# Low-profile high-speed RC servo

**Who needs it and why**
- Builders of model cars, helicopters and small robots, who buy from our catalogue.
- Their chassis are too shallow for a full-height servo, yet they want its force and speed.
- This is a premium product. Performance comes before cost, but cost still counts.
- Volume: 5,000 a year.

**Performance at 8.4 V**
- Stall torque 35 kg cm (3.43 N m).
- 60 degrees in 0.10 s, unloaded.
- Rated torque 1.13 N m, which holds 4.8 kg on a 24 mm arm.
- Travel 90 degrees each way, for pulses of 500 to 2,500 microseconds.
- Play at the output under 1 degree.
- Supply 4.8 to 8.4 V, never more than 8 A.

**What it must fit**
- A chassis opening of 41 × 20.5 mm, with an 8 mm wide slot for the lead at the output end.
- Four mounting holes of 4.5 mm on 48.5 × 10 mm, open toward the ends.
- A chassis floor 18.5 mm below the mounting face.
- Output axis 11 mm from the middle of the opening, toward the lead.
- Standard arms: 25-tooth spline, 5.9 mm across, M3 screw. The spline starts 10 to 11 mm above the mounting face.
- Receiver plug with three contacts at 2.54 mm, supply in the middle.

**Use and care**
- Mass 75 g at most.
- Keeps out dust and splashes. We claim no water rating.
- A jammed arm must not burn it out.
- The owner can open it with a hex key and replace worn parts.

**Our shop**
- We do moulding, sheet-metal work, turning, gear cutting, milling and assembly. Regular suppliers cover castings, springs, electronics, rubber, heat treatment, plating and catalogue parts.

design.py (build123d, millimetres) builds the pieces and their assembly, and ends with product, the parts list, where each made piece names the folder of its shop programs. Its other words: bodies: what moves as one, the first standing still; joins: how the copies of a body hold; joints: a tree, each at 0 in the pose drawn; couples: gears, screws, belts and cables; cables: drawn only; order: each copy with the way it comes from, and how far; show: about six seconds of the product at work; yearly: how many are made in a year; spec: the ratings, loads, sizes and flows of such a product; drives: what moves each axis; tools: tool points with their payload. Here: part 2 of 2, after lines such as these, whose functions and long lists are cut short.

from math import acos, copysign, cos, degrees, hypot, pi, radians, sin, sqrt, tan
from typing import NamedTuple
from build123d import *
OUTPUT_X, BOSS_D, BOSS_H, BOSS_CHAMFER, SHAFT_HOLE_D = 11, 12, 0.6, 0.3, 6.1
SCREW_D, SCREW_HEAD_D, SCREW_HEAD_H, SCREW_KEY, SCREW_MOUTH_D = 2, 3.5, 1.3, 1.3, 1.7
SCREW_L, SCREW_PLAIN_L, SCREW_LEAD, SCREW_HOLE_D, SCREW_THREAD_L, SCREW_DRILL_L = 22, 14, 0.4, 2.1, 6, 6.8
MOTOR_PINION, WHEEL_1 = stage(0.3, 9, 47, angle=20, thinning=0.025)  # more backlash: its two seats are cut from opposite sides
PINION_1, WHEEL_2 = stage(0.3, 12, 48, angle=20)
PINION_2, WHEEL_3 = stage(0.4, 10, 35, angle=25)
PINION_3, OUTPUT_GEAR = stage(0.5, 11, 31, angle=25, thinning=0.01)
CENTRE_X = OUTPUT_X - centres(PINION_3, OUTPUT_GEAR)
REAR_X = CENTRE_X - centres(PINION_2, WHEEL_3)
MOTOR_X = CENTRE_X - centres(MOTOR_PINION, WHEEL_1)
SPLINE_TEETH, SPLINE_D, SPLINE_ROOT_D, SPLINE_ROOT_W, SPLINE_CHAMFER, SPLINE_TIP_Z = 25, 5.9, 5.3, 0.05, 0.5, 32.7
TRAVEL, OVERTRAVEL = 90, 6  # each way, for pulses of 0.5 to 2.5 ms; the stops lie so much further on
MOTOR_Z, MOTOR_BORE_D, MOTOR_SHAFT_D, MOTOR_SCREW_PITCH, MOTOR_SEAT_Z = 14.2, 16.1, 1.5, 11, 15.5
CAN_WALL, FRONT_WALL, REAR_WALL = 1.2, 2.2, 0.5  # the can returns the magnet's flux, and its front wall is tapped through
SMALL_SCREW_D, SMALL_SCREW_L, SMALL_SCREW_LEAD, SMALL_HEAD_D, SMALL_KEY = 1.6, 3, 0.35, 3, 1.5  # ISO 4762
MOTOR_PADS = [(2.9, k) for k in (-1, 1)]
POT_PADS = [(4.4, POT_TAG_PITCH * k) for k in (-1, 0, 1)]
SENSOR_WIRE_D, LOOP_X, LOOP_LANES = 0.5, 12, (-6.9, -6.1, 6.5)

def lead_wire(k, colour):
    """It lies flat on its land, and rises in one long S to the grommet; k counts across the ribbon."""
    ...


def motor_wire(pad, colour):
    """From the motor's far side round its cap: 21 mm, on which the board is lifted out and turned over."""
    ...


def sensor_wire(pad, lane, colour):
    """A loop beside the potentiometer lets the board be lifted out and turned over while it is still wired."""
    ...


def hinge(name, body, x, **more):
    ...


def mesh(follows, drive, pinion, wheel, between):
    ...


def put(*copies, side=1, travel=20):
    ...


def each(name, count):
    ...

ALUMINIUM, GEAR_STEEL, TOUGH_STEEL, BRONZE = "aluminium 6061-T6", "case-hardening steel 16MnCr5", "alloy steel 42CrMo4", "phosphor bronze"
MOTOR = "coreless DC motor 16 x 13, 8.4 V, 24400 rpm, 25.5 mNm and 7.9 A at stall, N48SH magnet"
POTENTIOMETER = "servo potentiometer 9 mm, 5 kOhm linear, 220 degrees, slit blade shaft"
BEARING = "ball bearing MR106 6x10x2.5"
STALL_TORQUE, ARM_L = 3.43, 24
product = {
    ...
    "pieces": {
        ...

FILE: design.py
        "Motor pinion": {"folder": "motor_pinion", "material": TOUGH_STEEL, "finish": "steel"},
        "Deck bush": {"folder": "deck_bush", "material": BRONZE, "finish": "bronze"},
        "Pin bush": {"folder": "pin_bush", "material": BRONZE, "finish": "bronze"},
        "Rear bush": {"folder": "rear_bush", "material": BRONZE, "finish": "bronze"},
        "Control board": {"folder": "control_board", "material": "FR4", "finish": "green plastic"},
        "Foam pad": {"folder": "foam_pad", "material": "foam", "finish": "dark grey foam"},
        "Insulating film": {"folder": "insulating_film", "material": "PET", "finish": "clear"},
        "Motor": {"bought": MOTOR, "material": "steel", "finish": "nickel", "grams": 11.5,
                  "threads": [{"male": False, "d": SMALL_SCREW_D, "pitch": SMALL_SCREW_LEAD, "from": [0, y, 0], "to": [0, y, -FRONT_WALL]}
                              for y in (-MOTOR_SCREW_PITCH / 2, MOTOR_SCREW_PITCH / 2)]},
        "Motor rotor": {"bought": MOTOR, "material": "copper", "finish": "copper", "grams": 2},
        "Potentiometer": {"bought": POTENTIOMETER, "material": "PBT-GF30", "finish": "dark blue plastic", "grams": 1.3},
        "Potentiometer shaft": {"bought": POTENTIOMETER, "material": "acetal (POM)", "finish": "black plastic", "grams": 0.1},
        "Bearing inner ring": {"bought": BEARING, "material": "bearing steel 100Cr6", "finish": "steel", "grams": 0.2},
        "Bearing outer ring": {"bought": BEARING, "material": "bearing steel 100Cr6", "finish": "steel", "grams": 0.4},
        "Centre pin": {"bought": "needle roller 2x12.8, hardened and ground", "material": "bearing steel 100Cr6", "finish": "steel"},
        "Rear pin": {"bought": "needle roller 1.5x8.8, hardened and ground", "material": "bearing steel 100Cr6", "finish": "steel"},
        "Centre shim": {"bought": "thrust shim washer 2.1x3x0.2", "material": BRONZE, "finish": "bronze"},
        "Rear shim": {"bought": "thrust shim washer 1.6x3x0.2", "material": BRONZE, "finish": "bronze"},
        "Case screw": {"bought": "button head socket screw M2x22, threaded 8 long", "material": "steel", "finish": "blackened steel",
                       "threads": [{"male": True, "d": SCREW_D, "pitch": SCREW_LEAD, "from": [0, 0, -SCREW_PLAIN_L], "to": [0, 0, -SCREW_L]}]},
        "Motor screw": {"bought": "ISO4762 M1.6x3"},
        "Sensor screw": {"bought": "ISO4762 M1.6x3"},
        "Case seal": {"bought": "O-ring 30x0.5 NBR", "material": "rubber NBR", "finish": "black rubber"},
        "Shaft seal": {"bought": "ORING 5x0.6"},
        "Screw seal": {"bought": "ORING 2x0.5"},
        "Plug": {"bought": "JR servo plug, 3 contacts at 2.54 mm", "material": "PA6", "finish": "black plastic", "grams": 0.6},
    },
    "bodies": {
        "case": ["Middle case-1"],
        "output shaft": ["Output gear-1", "Bearing outer ring-1", "Bearing inner ring-2", "Shaft seal-1", "Potentiometer shaft-1"],
        "third gear": ["Third pinion-1", "Third wheel-1"],
        "second gear": ["Second pinion-1", "Second wheel-1"],
        "first gear": ["First pinion-1", "First wheel-1"],
        "rotor": ["Motor rotor-1", "Motor pinion-1"],
    },
    "joins": [
        ["Third wheel-1", "Third pinion-1", "press"], ["Second wheel-1", "Second pinion-1", "press"], ["First wheel-1", "First pinion-1", "press"],
        ["Motor pinion-1", "Motor rotor-1", "press"], ["Centre pin-1", "Deck bush-1", "press"], ["Rear pin-1", "Middle case-1", "press"],
        ["Deck bush-1", "Middle case-1", "press"], ["Pin bush-1", "Top case-1", "press"], ["Rear bush-1", "Top case-1", "press"],
        ["Bearing outer ring-1", "Output gear-1", "press"],
        ["Foam pad-1", "Insulating film-1", "glue"], ["Insulating film-1", "Bottom cover-1", "glue"],  # both are self-adhesive
    ],
    # The output's range is the controller's; the stop lug meets its ribs 6 degrees further on.
    "joints": [
        hinge("output", "output shaft", OUTPUT_X, range=[-TRAVEL, TRAVEL]),
        hinge("gear 3", "third gear", CENTRE_X),
        hinge("gear 2", "second gear", REAR_X),
        hinge("gear 1", "first gear", CENTRE_X),
        hinge("motor", "rotor", MOTOR_X),
    ],
    "couples": [
        mesh("gear 3", "output", PINION_3, OUTPUT_GEAR, ["Third pinion-1", "Output gear-1"]),
        mesh("gear 2", "gear 3", PINION_2, WHEEL_3, ["Second pinion-1", "Third wheel-1"]),
        mesh("gear 1", "gear 2", PINION_1, WHEEL_2, ["First pinion-1", "Second wheel-1"]),
        mesh("motor", "gear 1", MOTOR_PINION, WHEEL_1, ["Motor pinion-1", "First wheel-1"]),
    ],
    # Held to 7 A by the controller, the motor stalls at 22 mN m; x 206 x 78% for the greased train gives 3.5 N m.
    # With the drag of gears and seal it runs at 23,100 rpm: 60 degrees take 0.089 s, and 0.01 s more from rest.
    "drives": [{"joint": "output", "by": ["Motor-1", "Motor rotor-1"], "rated": 1.13, "peak": STALL_TORQUE, "speed": 600, "brake": False}],
    # The payload is what the rated torque holds on the 24 mm arm; the arm is an extra, so the tool point is the spline's tip
    "tools": [{"on": "Output gear-1", "at": [OUTPUT_X, 0, SPLINE_TIP_Z], "payload_kg": 4.8}],
    # Supply: 4.8 to 8.4 V from the receiver, 2.2 A rated and 7 A at most, on the red and brown wires to J1; it feeds bridge, driver and regulator.
    # Logic: 3.3 V, 10 mA, from the regulator U2; it feeds the controller U1 and the potentiometer.
    # Command: pulses on the orange wire, through J1 to U1. There is no holding brake and no stop input: taking the supply away stops it.
    # Motor: the MOSFET bridge Q1 to Q4, by two wires from M1. Each leg has one line from U1, through the driver U3, so no command shorts the supply.
    # With both lines alike the bridge shorts the motor: that is its state between pulses, in braking and at reset.
    # Current: the shunts R1 and R2, through the amplifiers U4 and U5 (0.25 V an ampere) to U1, which holds it to 7 A.
    # Potentiometer: three wires from RV1, its wiper to U1's converter.
    # Heat leaves through the deck, the case and its tabs. By estimate the rated torque is continuous on a metal chassis, and 0.8 N m in free air.
    # Stall is a short-time load. U1 works out the winding's temperature from the current and its own sensor, and cuts the current by 80%
    # at 125 degrees C: after 2 s of stall from cold, and sooner when warm. The winding bears 155.
    # If the firmware hangs, a watchdog resets U1 within 0.1 s, and U1 restarts as if the winding stood at 125 degrees C.
    # The firmware, with that cut-back, the watchdog, the current limit and the position loop, is only specified here
    "cables": [
        *[lead_wire(k, colour) for k, colour in ((-1, "#5a3228 plastic"), (0, "#d8201c plastic"), (1, "#f59a1b plastic"))],
        *map(motor_wire, MOTOR_PADS, ("black plastic", "red plastic")),
        *map(sensor_wire, POT_PADS, LOOP_LANES, ("red plastic", "yellow plastic", "black plastic")),
    ],
    # The train is greased as it is built, with 0.4 g of synthetic lithium grease with MoS2, NLGI 2: teeth, pins, bores, shims and both bearings.
    # The seals get silicone grease.
    "order": [
        {"put": ["Middle case-1"]},
        put("Deck bush-1", "Rear pin-1"),
        put("Centre pin-1"),
        # The pinion is pressed on flush, with retaining compound, while an anvil bears on the shaft's rear end.
        {"group": "motor", "steps": [{"put": ["Motor-1", "Motor rotor-1"]}, put("Motor pinion-1")]},
        put("@motor", side=-1),
        put(*each("Motor screw", 2)),  # with threadlocker, as are the sensor's and the case's
        put("Potentiometer-1", "Potentiometer shaft-1", side=-1),  # its wiper is set to the middle of the track, where the blade lies along the case
        put(*each("Sensor screw", 2), side=-1),
        {"group": "gear 1", "steps": [{"put": ["First pinion-1"]}, put("First wheel-1", side=-1)]},
        put("@gear 1"),
        put("Centre shim-1", "Rear shim-1"),  # each is picked by gauging its stack against the bush in the top case
        {"group": "gear 2", "steps": [{"put": ["Second pinion-1"]}, put("Second wheel-1", side=-1)]},
        put("@gear 2"),
        {"group": "output", "steps": [{"put": ["Output gear-1"]}, put("Bearing outer ring-1", "Bearing inner ring-1", side=-1)]},
        put("@output"),  # with its lug toward the lead, so that the slot finds the blade
        {"group": "gear 3", "steps": [{"put": ["Third pinion-1"]}, put("Third wheel-1")]},
        put("@gear 3"),
        put("Bearing outer ring-2", "Bearing inner ring-2"),
        put("Shaft seal-1"),  # over a thimble that covers the spline; it follows the bearing, whose bore would shave it
        put("Case seal-2"),
        {"group": "top", "steps": [{"put": ["Top case-1"]}, put("Pin bush-1", "Rear bush-1", side=-1)]},
        put("@top"),
        put("Grommet-1", side=-1),
        put("Control board-1", side=-1),
        put("Case seal-1", side=-1),
        {"group": "cover", "steps": [{"put": ["Bottom cover-1"]}, put("Insulating film-1"), put("Foam pad-1"), put(*each("Screw seal", 4), side=-1)]},
        put("@cover", side=-1),
        put(*each("Case screw", 4), side=-1, travel=25),
        put("Plug-1"),  # it comes crimped to the lead, which is threaded through the grommet and soldered before these go in
    ],
    "show": [{"move": {"output": angle}, "seconds": seconds} for angle, seconds in ((TRAVEL, 1.2), (-TRAVEL, 2), (45, 1.2), (-30, 0.9), (0, 0.7))],
    "spec": {
        "grams": 60,
        "volts": 8.4,
        "watts": 18.5,  # 2.2 A, at the rated torque
        "loads": [{"joint": "output", "newton_metres": STALL_TORQUE},
                  {"on": "Output gear-1", "newtons": 1000 * STALL_TORQUE / ARM_L, "way": [0, 1, 0], "at": [OUTPUT_X, 0, SPLINE_TIP_Z]}],
    },
}
